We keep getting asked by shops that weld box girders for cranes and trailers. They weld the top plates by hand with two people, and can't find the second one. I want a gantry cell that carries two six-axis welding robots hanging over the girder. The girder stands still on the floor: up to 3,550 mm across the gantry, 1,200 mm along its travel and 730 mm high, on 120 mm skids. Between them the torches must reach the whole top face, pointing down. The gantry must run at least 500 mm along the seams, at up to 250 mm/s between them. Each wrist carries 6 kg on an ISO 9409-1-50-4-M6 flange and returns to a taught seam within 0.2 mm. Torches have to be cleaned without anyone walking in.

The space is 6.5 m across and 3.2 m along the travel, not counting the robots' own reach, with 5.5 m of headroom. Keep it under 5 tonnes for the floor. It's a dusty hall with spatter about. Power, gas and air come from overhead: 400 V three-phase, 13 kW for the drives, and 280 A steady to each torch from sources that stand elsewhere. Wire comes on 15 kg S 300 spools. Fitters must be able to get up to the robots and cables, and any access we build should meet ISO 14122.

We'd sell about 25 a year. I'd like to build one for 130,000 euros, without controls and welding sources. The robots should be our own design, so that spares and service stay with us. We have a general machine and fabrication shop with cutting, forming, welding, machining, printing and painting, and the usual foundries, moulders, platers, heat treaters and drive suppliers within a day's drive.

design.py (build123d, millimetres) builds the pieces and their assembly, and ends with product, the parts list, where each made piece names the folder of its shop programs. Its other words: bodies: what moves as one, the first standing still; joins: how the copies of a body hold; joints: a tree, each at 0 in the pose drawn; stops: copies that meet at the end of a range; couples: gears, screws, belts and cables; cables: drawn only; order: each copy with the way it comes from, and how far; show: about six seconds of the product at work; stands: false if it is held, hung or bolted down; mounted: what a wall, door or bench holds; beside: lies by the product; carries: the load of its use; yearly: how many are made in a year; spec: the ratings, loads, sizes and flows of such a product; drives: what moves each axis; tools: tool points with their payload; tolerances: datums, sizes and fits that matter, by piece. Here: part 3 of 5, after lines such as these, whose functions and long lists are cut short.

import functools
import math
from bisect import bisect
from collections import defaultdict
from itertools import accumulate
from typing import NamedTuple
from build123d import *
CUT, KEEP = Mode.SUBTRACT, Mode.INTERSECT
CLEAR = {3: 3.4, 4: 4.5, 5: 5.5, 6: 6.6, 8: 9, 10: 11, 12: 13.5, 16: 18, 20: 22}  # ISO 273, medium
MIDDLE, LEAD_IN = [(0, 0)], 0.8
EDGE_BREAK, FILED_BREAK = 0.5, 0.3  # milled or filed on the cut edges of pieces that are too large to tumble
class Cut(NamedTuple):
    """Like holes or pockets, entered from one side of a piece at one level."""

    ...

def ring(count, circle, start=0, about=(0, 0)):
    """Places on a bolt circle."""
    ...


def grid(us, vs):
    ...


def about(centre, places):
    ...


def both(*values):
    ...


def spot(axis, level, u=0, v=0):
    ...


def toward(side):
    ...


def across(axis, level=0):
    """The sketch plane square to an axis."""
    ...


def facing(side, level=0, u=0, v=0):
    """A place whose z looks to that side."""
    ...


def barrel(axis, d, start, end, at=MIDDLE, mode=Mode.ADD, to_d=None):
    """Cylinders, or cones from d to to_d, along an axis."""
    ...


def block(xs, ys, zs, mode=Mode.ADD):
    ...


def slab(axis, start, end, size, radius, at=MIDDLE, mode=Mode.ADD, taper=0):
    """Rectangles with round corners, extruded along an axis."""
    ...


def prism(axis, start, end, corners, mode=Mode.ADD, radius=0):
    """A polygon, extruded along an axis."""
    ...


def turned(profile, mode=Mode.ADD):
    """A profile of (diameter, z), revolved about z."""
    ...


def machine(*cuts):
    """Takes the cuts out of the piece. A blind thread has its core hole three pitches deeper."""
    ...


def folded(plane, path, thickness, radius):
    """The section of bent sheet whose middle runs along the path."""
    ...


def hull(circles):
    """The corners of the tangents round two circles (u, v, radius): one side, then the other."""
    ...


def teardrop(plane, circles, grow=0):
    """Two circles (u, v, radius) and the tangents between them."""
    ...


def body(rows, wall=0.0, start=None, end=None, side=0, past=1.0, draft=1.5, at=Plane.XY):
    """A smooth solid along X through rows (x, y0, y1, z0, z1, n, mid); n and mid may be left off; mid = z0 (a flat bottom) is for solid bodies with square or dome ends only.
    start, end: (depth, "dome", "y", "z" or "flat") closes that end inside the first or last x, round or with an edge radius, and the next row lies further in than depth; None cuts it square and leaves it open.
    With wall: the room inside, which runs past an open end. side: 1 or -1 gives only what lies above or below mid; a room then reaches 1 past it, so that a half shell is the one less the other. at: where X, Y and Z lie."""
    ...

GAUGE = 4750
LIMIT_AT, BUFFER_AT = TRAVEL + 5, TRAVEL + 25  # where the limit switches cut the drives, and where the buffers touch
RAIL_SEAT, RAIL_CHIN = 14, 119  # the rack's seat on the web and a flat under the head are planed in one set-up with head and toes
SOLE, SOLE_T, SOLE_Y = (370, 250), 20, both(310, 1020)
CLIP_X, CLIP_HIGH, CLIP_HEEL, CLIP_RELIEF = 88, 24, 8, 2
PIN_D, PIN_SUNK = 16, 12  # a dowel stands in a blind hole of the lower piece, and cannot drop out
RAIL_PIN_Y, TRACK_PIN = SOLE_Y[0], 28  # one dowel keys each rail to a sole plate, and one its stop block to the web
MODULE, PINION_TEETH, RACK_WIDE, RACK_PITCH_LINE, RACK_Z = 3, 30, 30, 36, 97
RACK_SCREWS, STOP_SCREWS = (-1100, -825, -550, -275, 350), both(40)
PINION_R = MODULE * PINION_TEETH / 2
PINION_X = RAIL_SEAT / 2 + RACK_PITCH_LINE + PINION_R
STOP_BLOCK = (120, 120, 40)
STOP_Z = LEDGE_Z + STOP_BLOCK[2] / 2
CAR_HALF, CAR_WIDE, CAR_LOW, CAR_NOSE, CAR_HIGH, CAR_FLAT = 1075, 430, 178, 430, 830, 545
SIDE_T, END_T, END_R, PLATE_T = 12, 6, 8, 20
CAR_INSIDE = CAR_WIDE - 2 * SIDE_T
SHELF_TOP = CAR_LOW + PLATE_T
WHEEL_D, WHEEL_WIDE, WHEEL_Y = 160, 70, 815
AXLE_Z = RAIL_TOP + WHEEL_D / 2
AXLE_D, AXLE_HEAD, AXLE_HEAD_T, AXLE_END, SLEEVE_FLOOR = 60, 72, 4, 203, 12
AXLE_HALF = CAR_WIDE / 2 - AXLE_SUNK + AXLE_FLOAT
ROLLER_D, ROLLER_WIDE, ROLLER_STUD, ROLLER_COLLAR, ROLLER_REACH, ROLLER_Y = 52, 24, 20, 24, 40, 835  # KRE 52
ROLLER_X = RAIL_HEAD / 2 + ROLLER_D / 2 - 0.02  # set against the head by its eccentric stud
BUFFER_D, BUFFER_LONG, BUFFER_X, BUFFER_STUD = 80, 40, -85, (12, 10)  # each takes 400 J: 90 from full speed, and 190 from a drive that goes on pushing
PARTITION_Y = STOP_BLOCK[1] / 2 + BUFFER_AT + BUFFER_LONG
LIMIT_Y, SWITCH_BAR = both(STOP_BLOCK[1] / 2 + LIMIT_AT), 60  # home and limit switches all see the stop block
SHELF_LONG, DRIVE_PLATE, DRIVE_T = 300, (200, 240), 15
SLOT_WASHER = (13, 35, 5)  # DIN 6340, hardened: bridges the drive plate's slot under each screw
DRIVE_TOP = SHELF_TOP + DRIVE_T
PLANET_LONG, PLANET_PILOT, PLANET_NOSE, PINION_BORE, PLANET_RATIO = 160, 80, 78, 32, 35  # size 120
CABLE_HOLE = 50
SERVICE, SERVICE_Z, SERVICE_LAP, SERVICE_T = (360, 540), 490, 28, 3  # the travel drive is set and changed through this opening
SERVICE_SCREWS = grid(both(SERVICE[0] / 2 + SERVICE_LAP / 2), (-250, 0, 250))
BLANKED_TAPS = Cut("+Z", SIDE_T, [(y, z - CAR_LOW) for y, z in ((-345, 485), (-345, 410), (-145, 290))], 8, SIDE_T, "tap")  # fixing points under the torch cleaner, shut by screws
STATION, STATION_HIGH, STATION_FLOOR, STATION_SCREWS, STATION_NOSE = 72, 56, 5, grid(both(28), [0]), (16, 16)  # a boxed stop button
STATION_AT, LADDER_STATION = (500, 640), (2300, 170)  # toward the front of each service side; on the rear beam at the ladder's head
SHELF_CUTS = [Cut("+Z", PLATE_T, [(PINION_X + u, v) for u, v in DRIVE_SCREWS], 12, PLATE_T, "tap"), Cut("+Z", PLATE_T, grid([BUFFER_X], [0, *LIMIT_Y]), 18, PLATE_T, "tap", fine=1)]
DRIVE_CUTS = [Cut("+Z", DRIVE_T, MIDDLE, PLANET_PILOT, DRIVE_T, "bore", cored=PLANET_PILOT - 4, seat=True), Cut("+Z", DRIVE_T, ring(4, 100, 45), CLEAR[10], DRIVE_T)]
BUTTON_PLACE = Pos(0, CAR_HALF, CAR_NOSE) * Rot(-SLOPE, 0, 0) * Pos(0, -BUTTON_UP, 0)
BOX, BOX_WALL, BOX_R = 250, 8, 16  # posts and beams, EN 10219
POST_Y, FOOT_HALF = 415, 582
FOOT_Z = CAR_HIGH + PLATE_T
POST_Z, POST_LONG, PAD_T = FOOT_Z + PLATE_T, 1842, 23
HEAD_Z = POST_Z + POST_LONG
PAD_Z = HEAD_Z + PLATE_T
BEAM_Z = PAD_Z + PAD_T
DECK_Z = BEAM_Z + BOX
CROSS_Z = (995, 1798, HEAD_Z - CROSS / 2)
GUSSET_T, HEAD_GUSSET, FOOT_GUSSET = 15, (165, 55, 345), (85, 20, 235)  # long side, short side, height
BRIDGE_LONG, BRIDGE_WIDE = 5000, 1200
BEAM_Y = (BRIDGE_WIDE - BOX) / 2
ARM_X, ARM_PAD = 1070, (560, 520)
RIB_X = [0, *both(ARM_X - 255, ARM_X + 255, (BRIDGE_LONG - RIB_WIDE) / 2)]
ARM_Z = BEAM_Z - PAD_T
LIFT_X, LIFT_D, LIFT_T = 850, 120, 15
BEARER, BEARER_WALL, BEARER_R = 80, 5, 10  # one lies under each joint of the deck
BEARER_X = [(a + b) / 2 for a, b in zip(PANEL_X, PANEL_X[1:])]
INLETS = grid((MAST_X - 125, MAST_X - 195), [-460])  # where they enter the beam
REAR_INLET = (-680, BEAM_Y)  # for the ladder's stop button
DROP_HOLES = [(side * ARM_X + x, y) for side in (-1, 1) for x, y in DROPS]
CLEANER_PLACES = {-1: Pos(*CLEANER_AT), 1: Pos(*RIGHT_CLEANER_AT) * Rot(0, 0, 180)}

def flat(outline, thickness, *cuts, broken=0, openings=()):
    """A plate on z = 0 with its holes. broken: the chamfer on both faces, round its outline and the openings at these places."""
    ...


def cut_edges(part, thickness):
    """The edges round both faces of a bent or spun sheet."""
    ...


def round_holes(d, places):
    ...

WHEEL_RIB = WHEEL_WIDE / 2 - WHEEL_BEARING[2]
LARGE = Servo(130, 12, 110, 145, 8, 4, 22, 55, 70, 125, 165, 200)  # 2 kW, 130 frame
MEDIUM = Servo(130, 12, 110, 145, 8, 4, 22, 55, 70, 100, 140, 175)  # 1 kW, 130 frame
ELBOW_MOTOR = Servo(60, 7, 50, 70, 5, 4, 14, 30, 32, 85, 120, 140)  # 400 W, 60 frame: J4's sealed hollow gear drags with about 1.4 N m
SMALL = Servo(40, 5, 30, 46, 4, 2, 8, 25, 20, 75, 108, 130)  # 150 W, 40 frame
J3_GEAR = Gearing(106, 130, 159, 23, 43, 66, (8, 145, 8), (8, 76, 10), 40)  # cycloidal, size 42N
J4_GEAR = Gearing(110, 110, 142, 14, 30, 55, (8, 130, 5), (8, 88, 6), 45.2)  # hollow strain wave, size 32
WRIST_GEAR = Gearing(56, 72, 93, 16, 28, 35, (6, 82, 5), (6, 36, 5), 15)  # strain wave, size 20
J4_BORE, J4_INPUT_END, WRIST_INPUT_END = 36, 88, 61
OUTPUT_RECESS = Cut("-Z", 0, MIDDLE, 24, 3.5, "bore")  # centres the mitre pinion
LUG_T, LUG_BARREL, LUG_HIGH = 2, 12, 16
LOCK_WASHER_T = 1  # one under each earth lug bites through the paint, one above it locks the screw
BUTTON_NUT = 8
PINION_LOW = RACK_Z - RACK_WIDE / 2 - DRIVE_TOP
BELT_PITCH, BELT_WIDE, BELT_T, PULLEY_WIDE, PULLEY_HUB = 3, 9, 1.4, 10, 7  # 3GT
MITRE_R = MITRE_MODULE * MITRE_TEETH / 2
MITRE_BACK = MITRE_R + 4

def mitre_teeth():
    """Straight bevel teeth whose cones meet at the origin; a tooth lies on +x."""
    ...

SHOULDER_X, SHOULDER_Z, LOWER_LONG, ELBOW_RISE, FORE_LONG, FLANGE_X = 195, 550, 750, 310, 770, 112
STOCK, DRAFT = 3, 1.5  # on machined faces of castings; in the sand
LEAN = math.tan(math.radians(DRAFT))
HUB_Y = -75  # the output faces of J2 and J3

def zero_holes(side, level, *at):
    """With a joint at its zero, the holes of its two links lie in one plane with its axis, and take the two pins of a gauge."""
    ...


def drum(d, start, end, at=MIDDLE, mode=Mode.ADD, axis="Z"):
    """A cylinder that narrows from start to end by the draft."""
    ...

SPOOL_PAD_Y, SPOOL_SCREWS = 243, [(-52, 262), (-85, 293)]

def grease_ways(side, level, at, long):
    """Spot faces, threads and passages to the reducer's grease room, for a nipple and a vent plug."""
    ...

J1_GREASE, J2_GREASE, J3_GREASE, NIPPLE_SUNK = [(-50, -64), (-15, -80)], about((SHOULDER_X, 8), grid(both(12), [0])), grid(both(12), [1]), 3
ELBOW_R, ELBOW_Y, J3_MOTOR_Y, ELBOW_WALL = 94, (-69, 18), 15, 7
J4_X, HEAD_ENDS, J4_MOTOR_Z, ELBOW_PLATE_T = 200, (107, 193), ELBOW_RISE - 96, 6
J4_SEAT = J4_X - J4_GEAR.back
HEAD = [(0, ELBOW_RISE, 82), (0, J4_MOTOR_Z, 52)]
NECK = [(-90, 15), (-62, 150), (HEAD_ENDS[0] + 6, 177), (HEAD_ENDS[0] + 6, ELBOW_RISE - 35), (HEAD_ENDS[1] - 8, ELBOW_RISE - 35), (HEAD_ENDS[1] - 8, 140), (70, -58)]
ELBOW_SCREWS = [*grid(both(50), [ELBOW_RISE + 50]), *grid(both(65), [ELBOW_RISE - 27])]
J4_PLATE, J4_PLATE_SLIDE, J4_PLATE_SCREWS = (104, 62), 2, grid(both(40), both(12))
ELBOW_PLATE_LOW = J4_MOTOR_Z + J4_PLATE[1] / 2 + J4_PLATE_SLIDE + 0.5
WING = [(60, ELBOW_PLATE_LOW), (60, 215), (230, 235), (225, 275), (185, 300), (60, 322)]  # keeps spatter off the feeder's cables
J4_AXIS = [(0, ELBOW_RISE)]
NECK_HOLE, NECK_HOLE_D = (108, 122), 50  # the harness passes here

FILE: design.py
ELBOW_BOX, ELBOW_BOX_AT, ELBOW_BOX_SCREWS = (100, 60, 48), (0, 126), grid(both(26), [126])

ELBOW_CUTS = [Cut("-Y", ELBOW_Y[0], MIDDLE, J3_GEAR.rim + 3, HUB_Y + J3_GEAR.back - ELBOW_Y[0], "bore", cored=146),
              Cut("-Y", HUB_Y + J3_GEAR.back, MIDDLE, J3_GEAR.body, J3_GEAR.long - J3_GEAR.back + 2, "bore", cored=114, seat=True),
              Cut("-Y", HUB_Y + J3_GEAR.back, J3_GEAR.rim_holes, 8, 18, "tap", True),
              Cut("+Y", ELBOW_Y[1], MIDDLE, 196, ELBOW_Y[1] - J3_MOTOR_Y, "bore", cored=96),
              Cut("+Y", J3_MOTOR_Y, MIDDLE, MEDIUM.pilot, 22, "bore", cored=96, seat=True),
              Cut("+Y", J3_MOTOR_Y, MEDIUM.holes, 8, 16, "tap", True),
              Cut("+Y", ELBOW_Y[1], ELBOW_BOX_SCREWS, 5, ELBOW_WALL, "tap"),
              Cut("+X", HEAD_ENDS[1] + 5, [(0, ELBOW_RISE - 27)], (190, 250), 5, "face"),
              Cut("+X", HEAD_ENDS[1], J4_AXIS, J4_GEAR.rim + 3, HEAD_ENDS[1] - J4_SEAT, "bore", cored=96),
              Cut("+X", J4_SEAT, J4_AXIS, J4_GEAR.body, 22, "bore", cored=96, seat=True),
              Cut("+X", J4_SEAT, about(J4_AXIS[0], J4_GEAR.rim_holes), 5, 10, "tap", True),
              Cut("-X", HEAD_ENDS[0] - 6, [(0, ELBOW_RISE - 11)], (210, 242), 6, "pocket"),
              Cut("-X", HEAD_ENDS[0], [*ELBOW_SCREWS, *about((0, J4_MOTOR_Z), J4_PLATE_SCREWS)], 6, 12, "tap", True),
              *grease_ways("-Z", -ELBOW_R, J3_GREASE, ELBOW_R - MEDIUM.pilot / 2)]
ELBOW_ZEROS = [zero_holes("-X", -ELBOW_R + 0.5, (-35, 0)), zero_holes("+Z", ELBOW_RISE + HEAD[0][2], (J4_SEAT - 10, 0))]
FEEDER_Z, SHELF_X, SHELF_WIDE, SHELF_T = ELBOW_RISE - 48, -150, (-72, 84), 8
FEEDER_FOOT, FEEDER_PAD_T = ((-130, 15), (-66, 70), (0, 6)), 4  # the feeder is live, and stands on an insulating pad
LEAD_PIN = (22, 25)  # the torch lead plugs in with this power pin, which passes every bore from the flange to the feeder
FEEDER_SCREWS, FEEDER_AT = [(-110, 55), (0, 55), (0, -55)], 50
J4_PLATE_CUTS = [Cut("+Z", ELBOW_PLATE_T, ELBOW_MOTOR.holes, ELBOW_MOTOR.screw, ELBOW_PLATE_T, "tap")]
FEEDER_CUTS = [Cut("+Z", SHELF_T, FEEDER_SCREWS, 6, SHELF_T, "tap")]


def drafted(outline, low, high):
    """An outline on y = 0, drawn out both ways with draft."""
    extrude(outline, high, dir=(0, 1, 0), taper=DRAFT)
    extrude(outline, -low, dir=(0, -1, 0), taper=DRAFT)


@functools.cache
def elbow_outside():
    """As cast, parted at y = 0."""
    rear, front, far = HEAD_ENDS[0] - 5, HEAD_ENDS[1] + 5, 90
    with BuildPart() as outside:
        extrude(teardrop(across("X", rear), HEAD), front - rear)
        prism("Z", 100, ELBOW_RISE + 100, [(rear, 0), (rear + LEAN * far, -far), (front - LEAN * far, -far), (front, 0), (front - LEAN * far, far), (rear + LEAN * far, far)], KEEP)
        with BuildSketch(Plane.XZ) as side:
            Polygon(*NECK, align=None)
            Circle(ELBOW_R)
        drafted(side.sketch, *ELBOW_Y)
    return outside.part


@functools.cache
def elbow_core():
    """The belt's room, the hollow of the neck, and the bores."""
    with BuildPart() as core:
        with BuildSketch(across("Y", ELBOW_Y[0] + ELBOW_WALL)):
            Polygon(*NECK, align=None)
            offset(amount=-ELBOW_WALL - 2)
            Circle(ELBOW_R - 4, mode=CUT)
            with Locations((150, ELBOW_RISE)):
                Rectangle(600, 2 * (ELBOW_RISE - 168), mode=CUT)
        extrude(amount=ELBOW_Y[1] - ELBOW_Y[0] - 2 * ELBOW_WALL, dir=(0, 1, 0))
        barrel("Y", NECK_HOLE_D, *ELBOW_Y, [NECK_HOLE])
        block((HEAD_ENDS[0] + 28, 170), (-24, 8), (160, J4_MOTOR_Z + 5))
        extrude(teardrop(across("X", HEAD_ENDS[0] - 6), [(0, ELBOW_RISE, 61), (0, J4_MOTOR_Z + 3, 25)]), J4_SEAT - 20 - HEAD_ENDS[0] + 6)
        barrel("X", 40, J4_SEAT - 30, HEAD_ENDS[1] - 9, [(0, J4_MOTOR_Z - 10)])
        barrel("X", J4_GEAR.body - 2 * STOCK, HEAD_ENDS[0], HEAD_ENDS[1] + 6, J4_AXIS)
        barrel("X", J4_GEAR.rim + 3 - 2 * STOCK, J4_SEAT + STOCK, HEAD_ENDS[1] + 6, J4_AXIS)
    return core.part


@functools.cache
def elbow_hub_core():
    with BuildPart() as core:
        barrel("Y", J3_GEAR.rim + 3 - 2 * STOCK, ELBOW_Y[0], HUB_Y + J3_GEAR.back - STOCK)
        barrel("Y", J3_GEAR.body - 2 * STOCK, ELBOW_Y[0], HUB_Y + J3_GEAR.long - 1)
        barrel("Y", MEDIUM.pilot - 2 * STOCK, *ELBOW_Y)
    return core.part


@functools.cache
def make_elbow_housing():
    with BuildPart() as housing:
        add(elbow_outside())
        add([elbow_core(), elbow_hub_core()], mode=CUT)
        machine(*ELBOW_CUTS, *ELBOW_ZEROS)
    return housing.part


@functools.cache
def make_elbow_plate():
    """Shuts the belt's room once the belt is laid and tensioned. Its origin is on J4."""
    with BuildSketch() as outline:
        add(teardrop(Plane.XY, [(0, z - ELBOW_RISE, radius - 2) for _, z, radius in HEAD]))
        with Locations((0, ELBOW_PLATE_LOW - ELBOW_RISE)):
            Rectangle(200, 200, align=(Align.CENTER, Align.MAX), mode=CUT)
        Polygon(*about((0, -ELBOW_RISE), WING), align=None)
        round_holes(CABLE_HOLE, MIDDLE)
        round_holes(CLEAR[6], about((0, -ELBOW_RISE), ELBOW_SCREWS))
    return flat(outline.sketch, ELBOW_PLATE_T, broken=FILED_BREAK, openings=MIDDLE)


@functools.cache
def make_j4_motor_plate():
    """The slots tension the belt."""
    with BuildSketch() as outline:
        RectangleRounded(*J4_PLATE, 14)
        Circle(ELBOW_MOTOR.pilot / 2 + 0.15, mode=CUT)
        with Locations(*J4_PLATE_SCREWS):
            SlotCenterToCenter(2 * J4_PLATE_SLIDE, CLEAR[6], 90, mode=CUT)
    return flat(outline.sketch, ELBOW_PLATE_T, *J4_PLATE_CUTS)


@functools.cache
def make_feeder_pad():
    (rear, front), (right, left), _ = FEEDER_FOOT
    with BuildSketch() as outline:
        with Locations(((rear + front) / 2, (right + left) / 2)):
            RectangleRounded(front - rear + 10, left - right + 10, 5)
        round_holes(CLEAR[6], FEEDER_SCREWS)
    return flat(outline.sketch, FEEDER_PAD_T)


@functools.cache
def make_feeder_shelf():
    root = HEAD_ENDS[0] - ELBOW_PLATE_T
    with BuildSketch() as outline:
        Polygon((root, -36), (root, 36), (root - 40, SHELF_WIDE[1]), (SHELF_X, SHELF_WIDE[1]), (SHELF_X, SHELF_WIDE[0]), (root - 40, SHELF_WIDE[0]), align=None)
    return flat(outline.sketch, SHELF_T, *FEEDER_CUTS)


@functools.cache
def make_elbow_box():
    long, deep, wide = ELBOW_BOX
    holes = about([-u for u in ELBOW_BOX_AT], ELBOW_BOX_SCREWS)
    with BuildPart() as box:
        slab("Y", 0, deep, (long, wide), 6)
        chamfer(box.faces().sort_by(Axis.Y)[-1].edges(), 2)
        barrel("Y", CLEAR[5], 0, deep, holes, CUT)
        barrel("Y", 10, 5, deep, holes, CUT)
    return box.part


@functools.cache
def make_wire_feeder():
    """Four rolls under a lid, gas valve and encoder; its outlet is in line with J4."""
    axis = ELBOW_RISE - FEEDER_Z
    with BuildPart() as feeder:
        block(*FEEDER_FOOT)
        slab("X", -95, 15, (70, 96), 10, [(5, 52)])  # roll housing
        slab("X", -85, -15, (70, 100), 8, [(-40, 56)])  # gearbox
        barrel("X", 104, -85, -178, [(-42, 60)])  # motor
        barrel("X", 46, -178, -192, [(-42, 60)])  # encoder
        barrel("X", 34, 15, FEEDER_AT, [(0, axis)])  # torch socket
        barrel("X", LEAD_PIN[0], FEEDER_AT, FEEDER_AT - LEAD_PIN[1], [(0, axis)], CUT)
        barrel("X", 18, -95, -140, [(20, axis)])  # wire inlet
        barrel("Z", 12, 98, 122, grid((-80, 0), [25]))  # pressure knobs
        barrel("Z", 26, 118, 150, grid((-80, 0), [25]))
        slab("Y", 38, 72, (70, 50), 6, [(-52, 42)])  # gas valve and terminals
        barrel("Z", CLEAR[8], *FEEDER_FOOT[2], FEEDER_SCREWS, CUT)
    return feeder.part


# Forearm: origin on J4 above J3, x along it
FORK_GAP, FORK_Y, COVER_HIGH, WEB_Y, RIM = 55, 95, 30, 62, 8
ROOT_X, ROOT_H, TIP_R, CROTCH_X, ROOT_ROOM = 206, 74, 64, 470, (76, 62)
MOTOR_X, MOTOR_Z, MOTOR_SEAT_Y, MOTOR_PLATE, MOTOR_PLATE_T = 300, 34, 88, (88, 48), 4
MOTOR_PLATE_SCREWS = grid(both(35), both(14))
WRIST_HUB_Y = 51
WRIST_SEAT_Y = WRIST_HUB_Y + WRIST_GEAR.seat
WRIST_BELT_Y = 107
BOOT_D, CROTCH_T = 104, 16  # the wall between the prongs is as thick as the boot is long
TUBE_SEAT, TUBE_BORE = 44, 33  # the cable tube of J4
COVER_SCREWS = [*grid([ROOT_X + 18], both(ROOT_H - 19)), *grid([470], both(61)), *grid([680], both(57.5)), (FORE_LONG + TIP_R - 8, 0)]
WRIST = [(FORE_LONG, 0)]


def fork_side_cuts(side):
    name, motor = "+Y" if side > 0 else "-Y", (MOTOR_X, side * MOTOR_Z)
    return [Cut(name, side * (FORK_Y + STOCK), [((ROOT_X + FORE_LONG + TIP_R) / 2, 0)], (FORE_LONG + TIP_R - ROOT_X + 30, 2 * ROOT_H + 30), STOCK, "face"),
            Cut(name, side * (WRIST_SEAT_Y + STOCK), WRIST, WRIST_GEAR.rim + 2, STOCK, "bore", cored=50),
            Cut(name, side * WRIST_SEAT_Y, WRIST, WRIST_GEAR.body, WRIST_SEAT_Y - FORK_GAP + 1, "bore", cored=50, seat=True),
            Cut(name, side * FORK_Y, [motor], (MOTOR_PLATE[0] + 14, MOTOR_PLATE[1] + 4), FORK_Y - MOTOR_SEAT_Y, "pocket"),
            Cut(name, side * MOTOR_SEAT_Y, [motor], (54, 48), MOTOR_SEAT_Y - ROOT_ROOM[0] + 1, "pocket"),
            Cut(name, side * WRIST_SEAT_Y, about(WRIST[0], WRIST_GEAR.rim_holes), 5, WRIST_SEAT_Y - FORK_GAP, "tap"),
            Cut(name, side * MOTOR_SEAT_Y, about(motor, MOTOR_PLATE_SCREWS), 4, MOTOR_SEAT_Y - ROOT_ROOM[0], "tap"),
            Cut(name, side * FORK_Y, COVER_SCREWS, 4, 10, "tap", True)]


FORK_CUTS = [*fork_side_cuts(1), *fork_side_cuts(-1),
             Cut("-X", J4_X - 9, MIDDLE, 150, 6, "bore"),
             Cut("-X", J4_X - 3, MIDDLE, J4_GEAR.hub, 3, "bore", seat=True),
             Cut("-X", J4_X, MIDDLE, TUBE_SEAT, 20, "bore", seat=True),
             Cut("-X", J4_X, J4_GEAR.hub_holes, CLEAR[6], 18)]
FORK_WALL_X, ROOT_HAUNCH = J4_X + 18, 10
FORK_ZEROS = [zero_holes("+Z", ROOT_H - 0.5, (ROOT_X + 54, 0)), zero_holes("+Z", TIP_R - 1, (FORE_LONG, FORK_GAP + 8))]
TUBE_END, TUBE_TOP = HEAD_ENDS[0] + 4, FORK_WALL_X + 3
TUBE_OUTSIDE = [(J4_BORE - 1, TUBE_END), (J4_BORE - 1, J4_X), (TUBE_SEAT - 2, J4_X), (TUBE_SEAT + 0.05, J4_X + 1), (TUBE_SEAT + 0.05, FORK_WALL_X), (TUBE_SEAT + 6, FORK_WALL_X), (TUBE_SEAT + 6, TUBE_TOP)]
TUBE_INSIDE = [(TUBE_BORE + 7, TUBE_TOP), (TUBE_BORE + 2, TUBE_TOP - 3), (TUBE_BORE, TUBE_TOP - 8), (TUBE_BORE, TUBE_END)]


def fork_outline(plane, inset=0, start=ROOT_X):
    """The forearm from the side: square at the root, round about J5."""
    u, v = hull([(start + inset, ROOT_H - inset, 0), (FORE_LONG, 0, TIP_R - inset)])[2]
    with BuildSketch(plane) as outline:
        with BuildLine():
            Polyline((u, -v), (start + inset, inset - ROOT_H), (start + inset, ROOT_H - inset), (u, v))
            ThreePointArc((u, v), (FORE_LONG + TIP_R - inset, 0), (u, -v))
        make_face()
        fillet(outline.vertices().group_by(Axis.X)[0], 45 - inset)
    return outline.sketch


@functools.cache
def fork_outside():
    """As cast, parted at y = 0; a trough on each side lies under the belt."""
    top, seat, step = FORK_Y + STOCK, MOTOR_SEAT_Y + STOCK, CROTCH_X - 20
    with BuildPart() as trough:
        extrude(fork_outline(across("Y", top), RIM + 2.5), top - WEB_Y, dir=(0, -1, 0), taper=DRAFT)
        prism("Z", -ROOT_H, ROOT_H, [(0, WEB_Y), (step, WEB_Y), (step - LEAN * (seat - WEB_Y), seat), (0, seat)], CUT)
        drum(114, WEB_Y, WRIST_SEAT_Y + STOCK, WRIST, CUT, "Y")
        drum(17, WEB_Y, top, COVER_SCREWS, CUT, "Y")
    with BuildPart() as outside:
        drafted(fork_outline(Plane.XZ), -top, top)
        with BuildPart() as hub:
            barrel("X", 130, J4_X - 8, ROOT_X + 20)
            prism("Z", -70, 70, [(J4_X - 8, 0), (J4_X - 8 + LEAN * 70, -70), (ROOT_X + 20, -70), (ROOT_X + 20, 70), (J4_X - 8 + LEAN * 70, 70)], KEEP)
        add([trough.part, trough.part.mirror(Plane.XZ)], mode=CUT)
    return outside.part


@functools.cache
def fork_core():
    """The gap between the prongs, and the motors' room in the root."""
    with BuildPart() as core:
        slab("Z", -ROOT_H - 6, ROOT_H + 6, (FORE_LONG + TIP_R + 60 - CROTCH_X, 2 * FORK_GAP), 24, [((FORE_LONG + TIP_R + 60 + CROTCH_X) / 2, 0)])
        wide, high = ROOT_ROOM
        half = [(FORK_WALL_X, high - 14), (FORK_WALL_X + 20, high), (CROTCH_X - 32, high)]
        prism("Y", -wide, wide, [*half, *[(x, -z) for x, z in half[::-1]]], radius=4)
        for side in (-1, 1):  # haunches lead from the hub into the side walls
            prism("Z", -high, high, [(FORK_WALL_X, side * FORK_GAP), (FORK_WALL_X + ROOT_HAUNCH, side * wide), (FORK_WALL_X, side * wide)][::side], CUT)
        slab("X", CROTCH_X - 40, CROTCH_X - CROTCH_T, (2 * FORK_GAP, 2 * high - 4), 8)
        barrel("Y", WRIST_GEAR.body - 2 * STOCK, -WRIST_SEAT_Y - STOCK, WRIST_SEAT_Y + STOCK, WRIST)
        barrel("X", BOOT_D, CROTCH_X - 40, CROTCH_X + 24)
    return core.part


@functools.cache
def make_forearm():
    with BuildPart() as fork:
        add(fork_outside())
        add(fork_core(), mode=CUT)
        machine(*FORK_CUTS, *FORK_ZEROS)
    return fork.part


@functools.cache
def make_cable_tube():
    """Turns with the forearm, and keeps the torch lead and the wrist's cables off the spinning wave generator of J4."""
    with BuildPart() as guard:
        turned([*TUBE_OUTSIDE, *TUBE_INSIDE])
    return guard.part


COVER_WALL, COVER_SEAT = 4.5, 12
CREASE_ENDS, CREASE_X, CREASE_WIDE, CREASE_DEEP = (260, 800), (570, 650), 5, 1
COVER_CUTS = [Cut("-Z", -2, [((ROOT_X + FORE_LONG + TIP_R) / 2, 0)], (FORE_LONG + TIP_R - ROOT_X + 30, 2 * ROOT_H + 30), 2, "face"),
              Cut("+Z", COVER_HIGH, COVER_SCREWS, 12, COVER_HIGH - COVER_SEAT, "bore"),
              Cut("+Z", COVER_SEAT, COVER_SCREWS, CLEAR[4], COVER_SEAT + 1)]


@functools.cache
def cover_room():
    with BuildPart() as room:
        add(Solid.make_loft([fork_outline(Plane.XY.offset(z), inset + COVER_WALL).wire() for z, inset in ((-2, 2.5), (COVER_HIGH - COVER_WALL, 4))]))
        fillet(room.faces().sort_by(Axis.Z)[-1].edges(), 9)
        drum(23, COVER_HIGH, -2, COVER_SCREWS, CUT)
    return room.part


@functools.cache
def cover_blank():
    """As cast, parted at its rim."""
    with BuildPart() as blank:
        add(Solid.make_loft([fork_outline(Plane.XY.offset(z), inset).wire() for z, inset in ((-2, 2.5), (COVER_HIGH, 4.2))]))
        fillet(blank.faces().sort_by(Axis.Z)[-1].edges(), 13)
        slab("Z", COVER_HIGH, COVER_HIGH - CREASE_DEEP, (CREASE_ENDS[1] - CREASE_ENDS[0], CREASE_WIDE), 2, [(sum(CREASE_ENDS) / 2, 0)], CUT, 30)
        slab("Z", COVER_HIGH, COVER_HIGH - CREASE_DEEP, (CREASE_WIDE, 90), 2, grid(CREASE_X, [0]), CUT, 30)
        add(cover_room(), mode=CUT)
    return blank.part


@functools.cache
def make_belt_cover():
    """Is set on liquid sealant, like the lids and hatches."""
    with BuildPart() as cover:
        add(cover_blank())
        machine(*COVER_CUTS)
    return cover.part


MOTOR_PLATE_CUTS = [Cut("+Z", MOTOR_PLATE_T, SMALL.holes, 4, MOTOR_PLATE_T, "tap")]


@functools.cache
def make_motor_plate():
    """The slots tension the belt."""
    with BuildSketch() as outline:
        RectangleRounded(*MOTOR_PLATE, 8)
        Circle(SMALL.pilot / 2 + 0.15, mode=CUT)
        with Locations(*MOTOR_PLATE_SCREWS):
            SlotCenterToCenter(4, CLEAR[4], mode=CUT)
    return flat(outline.sketch, MOTOR_PLATE_T, *MOTOR_PLATE_CUTS)


@functools.cache
def make_lead_boot():
    """Shuts the root of the fork round the torch lead."""
    with BuildPart() as boot:
        turned([(22, 0), (BOOT_D + 2, 0), (BOOT_D + 2, CROTCH_T), (BOOT_D - 6, CROTCH_T), (BOOT_D - 6, 3), (28, 3), (28, 12), (22, 12)])
    return boot.part


# Wrist: origin where J5 and J6 cross, x along J6
WRIST_R, WRIST_Y, CHEEK_Y, NOSE_X, NOSE_Y, NOSE_R = 50, 53, 39, (40, 92), 52, 24
J5_BEARING, J6_BEARING = (50, 72, 12), (50, 80, 13)  # 6910-2RS, RB5013
J6_FACE = NOSE_X[1] + 0.2  # the bearing stands proud, so that the retainer always bears on it
J6_SEAT = J6_FACE - J6_BEARING[2]
SHIM_T, PINION_COLLAR = 0.5, 55
RETAINER_T, RETAINER_SCREWS, GEAR_PASS = 4, ring(6, 90, 0), 70
SHROUD_SCREWS, SHROUD_T, SHROUD_BACK = grid([-14], both(42)), 6, 42
LEAD_BORE = 26
NOSE_SEAL, GEAR_ROOM_X = (30, 37, 4), 21  # shuts the mitre gears' grease room, on a sleeve of the ring gear
WRIST_CUTS = [Cut("+Y", WRIST_Y, MIDDLE, J5_BEARING[1], WRIST_Y - CHEEK_Y + 11, "bore", seat=True),
              Cut("-Y", -WRIST_Y, MIDDLE, WRIST_GEAR.hub, WRIST_Y - WRIST_HUB_Y, "bore", seat=True),
              Cut("-Y", -WRIST_HUB_Y, WRIST_GEAR.hub_holes, CLEAR[5], WRIST_HUB_Y - CHEEK_Y),
              Cut("+X", NOSE_X[1], MIDDLE, J6_BEARING[1], NOSE_X[1] - J6_SEAT, "bore", seat=True),
              Cut("+X", J6_SEAT, MIDDLE, GEAR_PASS, J6_SEAT - NOSE_X[0] + 11, "bore"),
              Cut("+X", NOSE_X[1], RETAINER_SCREWS, 4, 9, "tap", True),
              Cut("-X", NOSE_X[0], SHROUD_SCREWS, 4, 9, "tap", True)]
WRIST_GREASE = [Cut(side, level, [(NOSE_X[0] + 16, 0)], 6, WRIST_R - GEAR_PASS / 2 + 1, "tap") for side, level in (("+Z", WRIST_R), ("-Z", -WRIST_R))]  # nipple and vent
WRIST_ZEROS = [zero_holes("+Z", WRIST_R, (0, CHEEK_Y + 7), (J6_SEAT - 7, 0))]
GEAR_PIN_TURN = 247.5
GEAR_SCREWS, GEAR_PIN, TOOL_SCREWS, TOOL_PIN = ring(4, 42, 22.5), ring(1, 38, GEAR_PIN_TURN), ring(4, 50, 45), ring(1, 50)
SHAFT_END, SHAFT_SEAT = J6_SEAT - 2.5, FLANGE_X - 6
FLANGE_OUTSIDE = [(48.98, SHAFT_END), (49.98, SHAFT_END + 0.5), (49.98, J6_FACE), (58, J6_FACE), (58, FLANGE_X - 12), (63, FLANGE_X - 12), (63, FLANGE_X - 0.5), (62, FLANGE_X)]  # ISO 9409-1-50-4-M6
FLANGE_INSIDE = [(32.5, FLANGE_X), (31.5, FLANGE_X - 0.5), (31.5, FLANGE_X - 6), (LEAD_BORE, FLANGE_X - 6), (LEAD_BORE, SHAFT_END)]
FLANGE_CUTS = [Cut("+Z", FLANGE_X, GEAR_SCREWS, 7.5, FLANGE_X - SHAFT_SEAT, "bore"), Cut("+Z", SHAFT_SEAT, GEAR_SCREWS, CLEAR[4], SHAFT_SEAT - SHAFT_END),
               Cut("+Z", FLANGE_X, TOOL_SCREWS, 6, 10, "tap", True), Cut("+Z", FLANGE_X, TOOL_PIN, 6, 7, "ream", True)]
FLANGE_PINS = [Cut("-Z", SHAFT_END, GEAR_PIN, 6, 8, "ream", True), zero_holes("+Y", FLANGE_OUTSIDE[5][0] / 2, (0, FLANGE_X - 6))]  # the first takes the ring gear's torque
RING_GEAR_TAPS = Cut("+Z", SHAFT_END - 0.5, GEAR_SCREWS, 4, 12, "tap", True)
ADAPTER_D, ADAPTER_T, ADAPTER_FLOOR, TORCH_SCREWS, TORCH_T = 104, 20, 8, ring(4, 90, 0), 6
TORCH_PILOT, TORCH_PIN = (32, 3), ring(1, 80, 45)
ADAPTER_OUTSIDE = [(30.47, -4), (31.47, -3.5), (31.47, 0), (ADAPTER_D - 2, 0), (ADAPTER_D, 1), (ADAPTER_D, ADAPTER_T - 1), (ADAPTER_D - 2, ADAPTER_T)]
ADAPTER_INSIDE = [(TORCH_PILOT[0] + 1, ADAPTER_T), (TORCH_PILOT[0], ADAPTER_T - 0.5), (TORCH_PILOT[0], ADAPTER_T - TORCH_PILOT[1] - 0.5), (LEAD_BORE, ADAPTER_T - TORCH_PILOT[1] - 0.5)]
ADAPTER_CUTS = [Cut("+Z", ADAPTER_T, TOOL_SCREWS, 11, ADAPTER_T - ADAPTER_FLOOR, "bore"), Cut("+Z", ADAPTER_FLOOR, TOOL_SCREWS, CLEAR[6], ADAPTER_FLOOR),
                Cut("+Z", ADAPTER_T, TORCH_SCREWS, 5, ADAPTER_T, "tap"), Cut("+Z", ADAPTER_T, TOOL_PIN, 6, ADAPTER_T, "ream"), Cut("+Z", ADAPTER_T, TORCH_PIN, 6, 10, "ream", True)]
TORCH_BODY, TORCH_BEND, TORCH_TIP = 312, 22, 160


@functools.cache
def make_wrist_body():
    with BuildPart() as wrist:
        barrel("Y", 2 * WRIST_R, -WRIST_Y, WRIST_Y)
        block((0, WRIST_R), both(WRIST_Y), both(WRIST_R), CUT)
        block((0, NOSE_X[0]), both(WRIST_Y), both(WRIST_R))
        slab("X", *NOSE_X, (2 * NOSE_Y, 2 * WRIST_R), NOSE_R)
        slab("Z", -WRIST_R, WRIST_R, (200, 2 * CHEEK_Y), 10.5, [(NOSE_X[0] - 100, 0)], CUT)
        machine(*WRIST_CUTS, *WRIST_GREASE, *WRIST_ZEROS)
    return wrist.part


@functools.cache
def make_gear_shroud():
    """Is set on liquid sealant, and shuts the mitre gears' grease room."""
    inner, wall, (sleeve, seat, wide) = CHEEK_Y - 0.3, GEAR_ROOM_X - 3, NOSE_SEAL
    with BuildPart() as shroud:
        slab("Z", -WRIST_R + 2, WRIST_R - 2, (NOSE_X[0] + SHROUD_BACK, 2 * inner), 11, [((NOSE_X[0] - SHROUD_BACK) / 2, 0)])
        block((-SHROUD_BACK, 0), (wall, inner), both(WRIST_R - 2))  # a square corner carries the sealing land round behind the pinion
        block((-50, wall), (-inner, wall), both(WRIST_R), CUT)  # the lead's way
        barrel("X", seat + 7, wall - wide, wall)
        barrel("Y", GEAR_PASS + 3, GEAR_ROOM_X, inner, mode=CUT)
        barrel("X", GEAR_PASS - 8, GEAR_ROOM_X, NOSE_X[0], mode=CUT)
        barrel("X", GEAR_PASS, GEAR_ROOM_X + 5, NOSE_X[0], mode=CUT)
        barrel("X", seat, GEAR_ROOM_X - wide, GEAR_ROOM_X, mode=CUT)
        barrel("X", sleeve + 1, wall - wide, GEAR_ROOM_X, mode=CUT)
        barrel("X", CLEAR[4], wall, NOSE_X[0], SHROUD_SCREWS, CUT)
        barrel("X", 8.5, wall, NOSE_X[0] - SHROUD_T, SHROUD_SCREWS, CUT)
        block((wall, GEAR_ROOM_X - 0.5), (-inner, 5.2 - inner), both(WRIST_R), CUT)  # passes the screws of J5
    return shroud.part


@functools.cache
def make_nose_seal():
    sleeve, seat, wide = NOSE_SEAL
    with BuildPart() as seal:
        turned([(seat + 0.6, 0), (seat + 0.6, wide), (sleeve + 1, wide), (sleeve - 0.6, wide - 1.5), (sleeve - 0.6, 1.5), (sleeve + 1, 0)])
    return seal.part


@functools.cache
def make_mitre_pinion():
    with BuildPart() as pinion:
        add(mitre_teeth())
        barrel("Z", PINION_COLLAR, MITRE_BACK, CHEEK_Y - SHIM_T)
        barrel("Z", J5_BEARING[0] + 0.02, CHEEK_Y - SHIM_T, WRIST_HUB_Y - SHIM_T)  # k6
        barrel("Z", OUTPUT_RECESS.size - 0.01, WRIST_HUB_Y - SHIM_T, WRIST_HUB_Y + 2.5)  # pilot, ground with the bearing's seat
        barrel("Z", OUTPUT_RECESS.size - 0.01, WRIST_HUB_Y + 2.5, WRIST_HUB_Y + 3, to_d=OUTPUT_RECESS.size - 1)
        barrel("Z", CLEAR[5], 20, WRIST_HUB_Y, WRIST_GEAR.hub_holes, CUT)
        barrel("Z", 9, 20, CHEEK_Y - 2, WRIST_GEAR.hub_holes, CUT)
    return pinion.part


@functools.cache
def make_gear_shim():
    """Its thickness is chosen to set the mitre gears' backlash."""
    with BuildSketch() as outline:
        Circle(PINION_COLLAR / 2)
        Circle(OUTPUT_RECESS.size / 2 + 0.25, mode=CUT)
        round_holes(CLEAR[5], WRIST_GEAR.hub_holes)
    return flat(outline.sketch, SHIM_T)


@functools.cache
def make_mitre_ring():
    nose = GEAR_ROOM_X - NOSE_SEAL[2] - 2
    with BuildPart() as gear:
        add(mitre_teeth())
        barrel("Z", 56, MITRE_BACK, J6_SEAT)
        barrel("Z", J6_BEARING[0], RING_GEAR_TAPS.level, J6_SEAT, mode=CUT)
        barrel("Z", NOSE_SEAL[0], nose + 1, MITRE_R)  # the seal's sleeve
        barrel("Z", NOSE_SEAL[0], nose + 1, nose, to_d=NOSE_SEAL[0] - 2)
        barrel("Z", LEAD_BORE, nose, J6_SEAT, mode=CUT)
        machine(RING_GEAR_TAPS)
        with BuildSketch(Plane.XY.offset(RING_GEAR_TAPS.level)) as slot:  # radial, so that the dowel only clocks the gear
            with Locations(*GEAR_PIN):
                SlotCenterToCenter(1, 6, GEAR_PIN_TURN)
        extrude(slot.sketch, -8, mode=CUT)
    return gear.part


@functools.cache
def make_tool_flange():
    with BuildPart() as flange:
        turned([*FLANGE_OUTSIDE, *FLANGE_INSIDE])
        machine(*FLANGE_CUTS, *FLANGE_PINS)
    return flange.part


@functools.cache
def make_bearing_retainer():
    with BuildSketch() as outline:
        Circle(WRIST_R)
        Circle(GEAR_PASS / 2, mode=CUT)
        round_holes(CLEAR[4], RETAINER_SCREWS)
    return flat(outline.sketch, RETAINER_T)


@functools.cache
def make_torch_adapter():
    """Insulates the torch: the screws and the dowel of each side stay 6 or more from the other side's metal."""
    with BuildPart() as adapter:
        turned([(LEAD_BORE, ADAPTER_OUTSIDE[0][1]), *ADAPTER_OUTSIDE, *ADAPTER_INSIDE])
        machine(*ADAPTER_CUTS)
    return adapter.part


@functools.cache
def make_torch():
    """Collision sensor, body, swan neck and gas nozzle."""
    pilot, deep = TORCH_PILOT
    with BuildPart() as torch:
        turned([(0, -deep), (pilot - 1, -deep), (pilot - 0.03, 0.5 - deep), (pilot - 0.03, 0), (100, 0), (100, TORCH_T), (66, TORCH_T),
                (56, 20), (56, 80), (76, 88), (76, 114), (54, 126), (48, 192), (44, 254), (26, 270), (26, TORCH_BODY), (0, TORCH_BODY)])
        with Locations((0, 0, TORCH_BODY)):
            Sphere(13.5)
        with Locations(Pos(0, 0, TORCH_BODY) * Rot(TORCH_BEND, 0, 0)):
            barrel("Z", 24, 0, 70)
            barrel("Z", 32, 70, TORCH_TIP - 30)
            barrel("Z", 32, TORCH_TIP - 30, TORCH_TIP, to_d=20)
            barrel("Z", 15, TORCH_TIP - 20, TORCH_TIP, mode=CUT)
            barrel("Z", 6, TORCH_TIP - 20, TORCH_TIP - 2)
        barrel("Z", CLEAR[5], 0, TORCH_T, TORCH_SCREWS, CUT)
        barrel("Z", 6, 0, TORCH_T, TORCH_PIN, CUT)
    return torch.part


# Spool on the turret
SPOOL_AT, SPOOL_BAR, SPOOL_BAR_T, SPOOL_FOOT_Z, SPOOL_FOOT = (-248, 445), 88, 10, 655, 110
SPOOL_Y = SPOOL_PAD_Y + SPOOL_BAR_T
HOOD_D, HOOD_MOUTH, HOOD_HIGH, HOOD_CHAMFER, HOOD_T = 400, 330, 135, 25, 3
HOOD_SLOT = (170, 66)
SPOOL_D, SPOOL_WIDE, SPOOL_BORE, SPOOL_PIN = 300, 103, 50.5, ring(1, 89)  # S 300, EN ISO 544, at its widest and tightest
SPOOL_SEAT, SPOOL_THREAD, SPOOL_NUT = 18, (48, 3), (96, 10)
SPOOL_END = SPOOL_SEAT + SPOOL_WIDE
HUB_AXLE_TAP = Cut("-Z", 0, MIDDLE, 16, 30, "tap", True)
GUIDE_AT = (-400, SPOOL_Y + 70)
BUSH_D, BUSH_COLLAR, BUSH_LONG = 20, (32, 3), SPOOL_BAR_T + 8  # the wire is live back to the spool: this bush keeps its guide off the bracket
BUSH_OUTSIDE = [(BUSH_D - 2, -BUSH_LONG), (BUSH_D + 0.1, 1 - BUSH_LONG), (BUSH_D + 0.1, 0), (BUSH_COLLAR[0], 0), BUSH_COLLAR]
BUSH_CUTS = [Cut("+Z", BUSH_COLLAR[1], MIDDLE, 10, 12.5, "tap", True), Cut("-Z", -BUSH_LONG, MIDDLE, 6, BUSH_LONG)]  # for the guide; for the conduit
SPOOL_BRACKET_CUTS = [Cut("-Z", SPOOL_FOOT_Z - SPOOL_BAR_T, [GUIDE_AT], BUSH_D, SPOOL_BAR_T, "ream")]


@functools.cache
def make_spool_bracket(filed=True):
    middle, low, heel = SPOOL_PAD_Y + SPOOL_BAR_T / 2, 235, SPOOL_FOOT_Z - 60
    run = (SPOOL_AT[0] - SPOOL_SCREWS[0][0]) / (SPOOL_AT[1] - SPOOL_SCREWS[0][1])
    half, centre = SPOOL_BAR / 2 * math.hypot(1, run), lambda z: SPOOL_AT[0] + run * (z - SPOOL_AT[1])
    with BuildPart() as bracket:
        extrude(folded(Plane.YZ, [(middle, low), (middle, SPOOL_FOOT_Z - SPOOL_BAR_T / 2), (middle + SPOOL_FOOT, SPOOL_FOOT_Z - SPOOL_BAR_T / 2)], SPOOL_BAR_T, 16), -500)
        prism("Y", SPOOL_PAD_Y, SPOOL_PAD_Y + 200, [(centre(low) - half, low), (centre(low) + 18, low), (centre(low) + 18, low + 45), (centre(heel) + half, heel), (centre(heel) + half, SPOOL_FOOT_Z),
                                                    (centre(heel) - half, SPOOL_FOOT_Z), (centre(heel) - half, heel)], KEEP)
        if filed:
            chamfer(cut_edges(bracket.part, SPOOL_BAR_T), FILED_BREAK)
        barrel("Y", CLEAR[10], SPOOL_PAD_Y, SPOOL_Y, SPOOL_SCREWS, CUT)
        barrel("Y", CLEAR[16], SPOOL_PAD_Y, SPOOL_Y, [SPOOL_AT], CUT)
        machine(*SPOOL_BRACKET_CUTS)
    return bracket.part


HOOD_BREAK = 0.2  # filed on its rims
HOOD_INSIDE = [(CLEAR[16], HOOD_T), (HOOD_MOUTH, HOOD_T), (HOOD_D - 2 * HOOD_T, HOOD_CHAMFER + 10), (HOOD_D - 2 * HOOD_T, HOOD_HIGH - HOOD_CHAMFER), (HOOD_MOUTH, HOOD_HIGH - HOOD_T)]
HOOD_CUTS = [Cut("+X", HOOD_D / 2, [(0, 72)], HOOD_SLOT, 26, "pocket")]  # the wire leaves here


@functools.cache
def make_spool_hood():
    with BuildPart() as hood:
        with BuildSketch(Plane.XZ):
            with BuildLine():
                FilletPolyline(*[(d / 2, z) for d, z in HOOD_INSIDE], radius=10)
                offset(amount=HOOD_T, side=Side.RIGHT)
            make_face()
        revolve(axis=Axis.Z)
        chamfer(cut_edges(hood.part, HOOD_T), HOOD_BREAK)
        machine(*HOOD_CUTS)
    return hood.part


@functools.cache
def make_hub_axle():
    """The hub's spring and friction washers, set by the screw in its end, are left off."""
    with BuildPart() as axle:
        turned([(0, 0), (60, 0), (60, 7.95), (30, 7.95), (30, 110), (38, 110), (38, 122), (14, 122), (14, 130), (0, 130)])
        machine(HUB_AXLE_TAP)
    return axle.part


@functools.cache
def make_hub_drum():
    thread, top = SPOOL_THREAD[0], SPOOL_END + SPOOL_NUT[1] + 1
    with BuildPart() as hub:
        turned([(30.1, 8), (110, 8), (110, SPOOL_SEAT), (SPOOL_BORE - 0.3, SPOOL_SEAT), (SPOOL_BORE - 0.3, SPOOL_END - 6), (thread, SPOOL_END - 5), (thread, top), (40, top), (40, 109.95), (30.1, 109.95)])
        barrel("Z", 9.5, SPOOL_SEAT, SPOOL_SEAT + 12, SPOOL_PIN)  # drive pin
    return hub.part


@functools.cache
def make_hub_nut():
    d, thick = SPOOL_NUT
    with BuildSketch() as outline:
        Circle(d / 2)
        Circle(SPOOL_THREAD[0] / 2, mode=CUT)
        round_holes(16, ring(8, d + 10))  # for the fingers
    return flat(outline.sketch, thick)


@functools.cache
def make_wire_spool():
    half = [(SPOOL_BORE, 0), (110, 0), (110, 5), (180, 5), (190, 0), (SPOOL_D, 0), (SPOOL_D, 5), (280, 5)]
    with BuildPart() as spool:
        turned([*half, *[(d, SPOOL_WIDE - z) for d, z in half[::-1]]])
        barrel("Z", 10, 0, SPOOL_WIDE, SPOOL_PIN, CUT)
        barrel("Z", 26, 0, SPOOL_WIDE, ring(4, 145, 45), CUT)  # the gaps between its ribs, by which it is drawn off
    return spool.part


@functools.cache
def make_guide_bush():
    with BuildPart() as bush:
        turned([(0, -BUSH_LONG), *BUSH_OUTSIDE, (0, BUSH_COLLAR[1])])
        machine(*BUSH_CUTS)
    return bush.part


@functools.cache
def make_wire_guide():
    with BuildPart() as guide:
        turned([(3, -10), (10, -10), (10, 0), (24, 0), (24, 8), (16, 10), (16, 30), (22, 38), (8, 38), (3, 28)])
    return guide.part


# ---------------------------------------------------------------- Where each copy goes, and in which order
PLACES, BODIES = defaultdict(list), defaultdict(list)
JOINS, JOINTS, COUPLES, STOPS, DRIVES, TOOLS, CABLES = [], [], [], [], [], [], []
HERE, APPROACH = Location(), 300
DRY = ("Screw M3x6", "Screw M6x10")  # at the board, and on the lock washers of the earth lugs; every other screw turns or shakes, and is locked


def point(frame, *at):
    return (frame * Pos(*at)).position


def heading(frame, way):
    return point(frame, *(toward(way) if isinstance(way, str) else way)) - frame.position

class Bench:
    """One group being put together. Places and ways are given in the frame that the bench is set to."""

    def __init__(self, name, frame, body):
        self.name, self.steps = name, []
        self.on(frame, body)

    def on(self, frame, body=None):
        self.frame, self.body = frame, body or self.body
        return self

    def copy(self, piece, place=HERE, body=None):
        piece += ", thread lock" * ("crew" in piece and piece not in DRY)
        PLACES[piece].append(self.frame * place)
        name = f"{piece}-{len(PLACES[piece])}"
        BODIES[body or self.body].append(name)
        return name

    def put(self, names, way, travel=APPROACH):
        begun = any("put" in step for step in self.steps)
        self.steps.append({"put": names, "from": heading(self.frame, way), "travel": travel} if begun else {"put": names})
        return names

    def fit(self, piece, place=HERE, way="+Z", body=None, travel=APPROACH):
        return self.put([self.copy(piece, place, body)], way, travel)[0]

    def fit_all(self, piece, places, way="+Z", travel=APPROACH):
        return self.put([self.copy(piece, place) for place in places], way, travel)

    def screws(self, piece, side, level, at):
        shank = int(piece.rpartition("x")[2]) if "crew" in piece else 30
        return self.fit_all(piece, [facing(side, level, *place) for place in at], side, shank + 10)

    def screws_aside(self, piece, side, level, at, axis):
        """Screws that stand under something: each half of them comes in from its own side."""
        out, names = heading(self.frame, side) * (int(piece.rpartition("x")[2]) + 10), []
        for sign in (-1, 1):
            half = [self.copy(piece, facing(side, level, *place)) for place in at if math.copysign(1, round(spot(side[1], 0, *place).dot(spot(axis, 1)))) == sign]
            if half:
                self.steps.append({"put": half, "path": [out, heading(self.frame, spot(axis, sign * APPROACH))]})
            names += half
        return names

    def lay(self, piece, place, how="wound"):
        """An endless belt, laid over its pulleys, stands as "wound"; a rubber ring, stretched or squeezed into its place, as "opened"."""
        self.steps.append({"put": [name := self.copy(piece, place)], "in_place": how})
        return name

    def mount(self, group, way, travel=APPROACH):
        self.steps.append({"group": group.name, "steps": group.steps})
        self.put(["@" + group.name], way, travel)


def join(how, firsts, seconds):
    """Dowels (m6 in H7, drawn at their nominal size) are tapped in, and stand as "press"."""
    listed = lambda names: [names] if isinstance(names, str) else names
    JOINS.extend([a, b, how] for a in listed(firsts) for b in listed(seconds))


def hinge(name, on, moves, frame, axis="+Z", **more):
    JOINTS.append({"name": name, "type": "hinge", "on": on, "moves": moves, "at": frame.position, "axis": heading(frame, axis), **more})


def fit_motor(bench, kind, name, place, way):
    """A servo motor whose rotor is a body of its own."""
    hinge(name, bench.body, name, bench.frame * place)
    return bench.put([bench.copy(f"{kind} motor stator", place), bench.copy(f"{kind} motor rotor", place, name), bench.copy(f"{kind} motor brake", place), bench.copy(f"{kind} motor encoder", place)], way)[:2]


def screw_motor(bench, servo, place):
    frame = bench.frame
    bench.on(frame * place).screws({4: "Screw M4x10", 5: "Screw M5x12", 8: "Screw M8x25"}[servo.screw], "+Z", servo.flange, servo.holes)
    bench.on(frame)


def fit_pulley(bench, piece, place, way, body, set_screw, tip):
    """A pulley, and the set screw whose tip lies that far from the axis."""
    pulley, frame = bench.fit(piece, place, way, body), bench.frame
    bench.on(frame * place).fit(f"Set screw M4x{set_screw}", facing("+X", tip + set_screw, 0, PULLEY_HUB / 2), "+X", body)
    bench.on(frame)
    return pulley


def fit_earth_lug(bench, side, level, at):
    for piece, thick in (("Lock washer", LOCK_WASHER_T), ("Earth lug", LUG_T), ("Lock washer", LOCK_WASHER_T)):
        bench.fit(piece, facing(side, level, *at), side, travel=30)
        level += toward(side).Z * thick
    bench.screws("Screw M6x10", side, level, [at])


def lay_track(cell, side):
    """One rail, with the rack on its outer side and the stop block on its inner."""
    outer, inner = ("+X", "-X")[::side]
    cell.on(Pos(side * GAUGE / 2, 0, 0), "track")
    soles = cell.fit_all("Sole plate", [Pos(0, y, 0) for y in SOLE_Y])
    join("press", cell.fit("Dowel 16x28", Pos(0, RAIL_PIN_Y, SOLE_T - PIN_SUNK)), soles[0])
    rail = cell.fit("Rail", Pos(0, 0, SOLE_T))
    cell.fit_all("Rail clip", [Pos(0, y, SOLE_T) * Rot(0, 0, turn) * Pos(CLIP_X, 0, 0) for y in SOLE_Y for turn in (0, 180)])
    cell.screws("Screw M12x40", "+Z", SOLE_T + CLIP_HIGH, grid(both(CLIP_X), SOLE_Y))
    rack = cell.fit("Rack", Pos(side * RAIL_SEAT / 2, 0, RACK_Z) * Rot(0, 90 - 90 * side, 0), outer)
    cell.screws("Button screw M8x30", inner, -side * RAIL_SEAT / 2, grid(RACK_SCREWS, [RACK_Z]))
    join("press", cell.fit("Dowel 16x28", facing(inner, side * RAIL_SEAT / 2, 0, RACK_Z), inner), rail)
    stop = cell.fit("Stop block", Pos(-side * RAIL_SEAT / 2, 0, STOP_Z) * Rot(0, 0, 90 + 90 * side), inner)
    cell.screws("Screw M12x150", inner, -side * (RAIL_SEAT / 2 + STOP_BLOCK[0]), grid(STOP_SCREWS, [RACK_Z]))
    return soles, rack, stop, rail


def fit_stop_station(bench, frame):
    bench.on(frame).fit("Stop station")
    bench.screws("Screw M5x12", "+Z", STATION_FLOOR, STATION_SCREWS)


def side_frame(side):
    return Pos(side * GAUGE / 2, 0, 0) * Rot(0, 0, 90 - 90 * side)


def build_travel_drive(hand, frame, side, rack):
    drive = Bench(f"{hand} travel drive", frame * Pos(PINION_X, 0, DRIVE_TOP), "gantry")
    shaft, rotor, motor_place = f"{hand} pinion", f"{hand} travel rotor", Pos(0, 0, PLANET_LONG) * Rot(0, 0, -90 * side)
    drive.fit("Drive plate", Pos(0, 0, -DRIVE_T))
    _, output, sun = drive.put([drive.copy("Planetary case"), drive.copy("Planetary output", body=shaft), drive.copy("Planetary input", Rot(0, 0, -90 * side), rotor)], "+Z")
    drive.screws("Screw M10x30", "-Z", -DRIVE_T, DRIVE_CUTS[1].at)
    motor = fit_motor(drive, "Large", rotor, motor_place, "+Z")
    screw_motor(drive, LARGE, motor_place)
    pinion = drive.on(drive.frame, shaft).fit("Pinion", Pos(0, 0, PINION_LOW), "-Z")
    drive.fit("Pinion washer", Pos(0, 0, PINION_LOW - 4), "-Z")
    drive.screws("Screw M12x25", "-Z", PINION_LOW - 4, MIDDLE)
    hinge(shaft, "gantry", shaft, drive.frame)
    COUPLES.append({"follows": shaft, "drive": "travel", "ratio": side * math.degrees(1 / PINION_R), "between": [pinion, rack]})
    COUPLES.append({"follows": rotor, "drive": shaft, "ratio": PLANET_RATIO, "between": [sun, output], "unit": True})
    return drive, motor


def build_carriage(hand, side, rack, stop, rail):
    frame = side_frame(side)
    car = Bench(f"{hand} carriage", frame, "gantry")
    inner, outer = ("Service side", "Carriage side") if side > 0 else ("Cleaner side", "Service side")
    outward = facing("+X", CAR_INSIDE / 2, 0, CAR_LOW)
    plates = [car.fit(inner, inward := Rot(0, 0, 180) * outward)]
    shelf = car.fit("Drive shelf", Pos(0, 0, CAR_LOW), "+X")
    seats = car.fit_all("Guide seat", [Rot(0, 0, turn) * Pos(0, 0, CAR_LOW) for turn in (0, 180)], "+X")
    walls = car.fit_all("Partition", [facing("-Y", y) for y in (-PARTITION_Y, PARTITION_Y + SIDE_T)], "+X")
    for turn, wall, seat in zip((180, 0), walls, seats[::-1]):
        join("weld", car.fit("Buffer strut", Pos(BUFFER_X, 0, 0) * Rot(0, 0, turn) * facing("+X", -PLATE_T / 2), "+X"), [wall, seat])
    join("weld", shelf, walls)
    plates.append(car.fit(outer, outward, "+X"))
    top = car.fit("Carriage top", Pos(0, 0, CAR_HIGH))
    rear = Rot(0, 0, 90 - 90 * side)
    ends = [car.fit("Rear end", rear, (0, side, 0)), car.fit("Front end", rear * Rot(0, 0, 180), (0, -side, 0))]
    join("weld", plates, [shelf, *seats, *walls, top, *ends])  # MAG fillet welds, here and on all of the frame
    join("weld", car.on(CLEANER_PLACES[side]).fit("Cleaner bracket", way="+X"), plates[0])
    if side < 0:
        car.on(frame * inward).screws("Button screw M8x12", "+Z", SIDE_T, BLANKED_TAPS.at)
    car.on(frame)
    for end, y in zip(("rear", "front")[::side], (WHEEL_Y, -WHEEL_Y)):
        name, axis = f"{hand} {end} wheel", facing("+X", 0, y, AXLE_Z)
        hub = Bench(name, frame * axis, name)
        wheel = hub.fit("Wheel")
        for way, z in (("+Z", WHEEL_RIB), ("-Z", -WHEEL_WIDE / 2)):
            ring_in_wheel, _ = hub.put([hub.copy("Wheel bearing outer ring", Pos(0, 0, z)), hub.copy("Wheel bearing inner ring", Pos(0, 0, z), "gantry")], way)
            join("press", ring_in_wheel, wheel)
            if z > 0:
                hub.fit("Wheel spacer", way="-Z", body="gantry")
        car.mount(hub, "-Z")
        hinge(name, "gantry", name, frame * axis)
        COUPLES.append({"follows": name, "drive": "travel", "between": [wheel, rail], "friction": True})
        for edge, x in (("inner", -ROLLER_X), ("outer", ROLLER_X)):
            name, place = f"{hand} {end} {edge} roller", Pos(x, math.copysign(ROLLER_Y, y), CAR_LOW)
            _, roller = car.put([car.copy("Roller stud", place), car.copy("Guide roller", place, name)], "-Z")
            car.steps.append({"put": [car.copy("Roller nut", place * Pos(0, 0, PLATE_T))], "path": [heading(frame, (0, 0, 45)), heading(frame, (0, math.copysign(APPROACH, y), 0))]})
            hinge(name, "gantry", name, frame * place)
            COUPLES.append({"follows": name, "drive": "travel", "between": [roller, rail], "friction": True})
        car.fit("Axle", axis, "+X")
        car.fit("Axle sleeve", axis * Pos(0, 0, -AXLE_HALF - AXLE_HEAD_T), "-X")
        car.screws("Screw M12x35", "-X", -AXLE_HALF - AXLE_HEAD_T, [(y, AXLE_Z)])
    for way, y in (("-Y", PARTITION_Y), ("+Y", -PARTITION_Y)):
        buffer = car.fit("Buffer", facing(way, y, BUFFER_X, STOP_Z), way)
        STOPS.append({"joint": "travel", "at": -side * math.copysign(BUFFER_AT, y), "between": [buffer, stop]})
    for piece, y in (*grid(["Limit switch"], LIMIT_Y), ("Home switch", 0)):
        car.steps.append({"put": [car.copy(piece, Pos(BUFFER_X, y, SHELF_TOP))], "path": [heading(frame, move) for move in ((0, 0, 120), (120, -y, 0), (0, 0, 700))]})
    drive, motor = build_travel_drive(hand, frame, side, rack)
    car.mount(drive, "+Z")
    car.screws("Slot washer", "+Z", DRIVE_TOP, SHELF_CUTS[0].at)
    car.screws("Screw M12x40", "+Z", DRIVE_TOP + SLOT_WASHER[2], SHELF_CUTS[0].at)
    car.on(frame * rear * BUTTON_PLACE).fit("Stop button")
    by_the_nose = [heading(car.frame, (0, 0, -45)), *[heading(frame * rear, move) for move in ((0, 250, -230), (0, 0, -126), (0, APPROACH, 0))]]
    car.steps.append({"put": [car.copy("Button nut", Pos(0, 0, -END_T - BUTTON_NUT))], "path": by_the_nose})
    car.on(frame * rear).fit("Service cover", facing("-X", -CAR_WIDE / 2, 0, SERVICE_Z), "-X")
    car.screws("Button screw M6x12", "-X", -CAR_WIDE / 2 - SERVICE_T, about((0, SERVICE_Z), SERVICE_SCREWS))
    fit_stop_station(car, frame * rear * facing("-X", -CAR_WIDE / 2, -STATION_AT[0], STATION_AT[1]))
    return car, motor


def build_leg(hand, side):
    leg = Bench(f"{hand} leg", side_frame(side), "gantry")
    foot = leg.fit("Foot plate", Pos(0, 0, FOOT_Z))
    posts = leg.fit_all("Post", [Pos(0, y, POST_Z) for y in both(POST_Y)])
    join("weld", posts, [foot, *leg.fit_all("Cross member", [Pos(0, 0, z) for z in CROSS_Z], "+X")])
    head = leg.fit("Head plate", Pos(0, 0, HEAD_Z))
    join("weld", posts, head)
    for post, y in zip(posts, both(POST_Y)):
        for turn, way in ((0, "+X"), (180, "-X")):
            join("weld", leg.fit("Foot gusset", Pos(0, y, POST_Z) * Rot(0, 0, turn) * facing("-Y", GUSSET_T / 2, BOX / 2, 0), way), [post, foot])
        join("weld", leg.fit("Head gusset", Pos(-BOX / 2, y, HEAD_Z) * Rot(0, 180, 0) * facing("-Y", GUSSET_T / 2), "-X"), [post, head])
    join("weld", foot, leg.fit_all("Tray", [Rot(0, 0, turn) * Pos(0, 0, POST_Z) for turn in (0, 180)], travel=100))
    return leg


def arm_frame(side):
    return Pos(side * ARM_X, 0, ARM_Z) * Rot(0, 0, 90) * Rot(180, 0, 0)


def build_bridge():
    bridge = Bench("bridge", HERE, "gantry")
    beams = [bridge.fit("Front beam", Pos(0, -BEAM_Y, BEAM_Z))]
    ribs = dict(zip(RIB_X, bridge.fit_all("Bridge rib", [Pos(x, 0, BEAM_Z + BOX / 2) * Rot(0, 0, 180 * (x > 0)) for x in RIB_X], "+Y")))
    beams.append(bridge.fit("Rear beam", Pos(0, BEAM_Y, BEAM_Z), "+Y"))
    join("weld", beams, [*ribs.values(), *bridge.fit_all("Deck bearer", [Pos(x, 0, DECK_Z - BEARER / 2) for x in BEARER_X])])
    for beam_name, y in zip(beams, both(BEAM_Y)):
        join("weld", beam_name, bridge.fit_all("Lifting pad", [Pos(x, y, DECK_Z) for x in both(LIFT_X)]))
    for side in (-1, 1):
        join("weld", beams, bridge.fit("Bridge pad", side_frame(side) * Pos(0, 0, PAD_Z), "-Z"))
        pad = bridge.fit("Arm pad", Pos(side * ARM_X, 0, ARM_Z), "-Z")
        join("weld", pad, [rib for x, rib in ribs.items() if abs(x - side * ARM_X) < ARM_PAD[0] / 2])
    for holes, z in (([*DROP_HOLES, REAR_INLET], BEAM_Z + BOX_WALL), (INLETS, DECK_Z)):
        for hole in holes:
            bridge.lay("Beam grommet", Pos(*hole, z), "opened")
    fit_stop_station(bridge, facing("+Y", BRIDGE_WIDE / 2, LADDER_STATION[0], BEAM_Z + LADDER_STATION[1]))
    return bridge
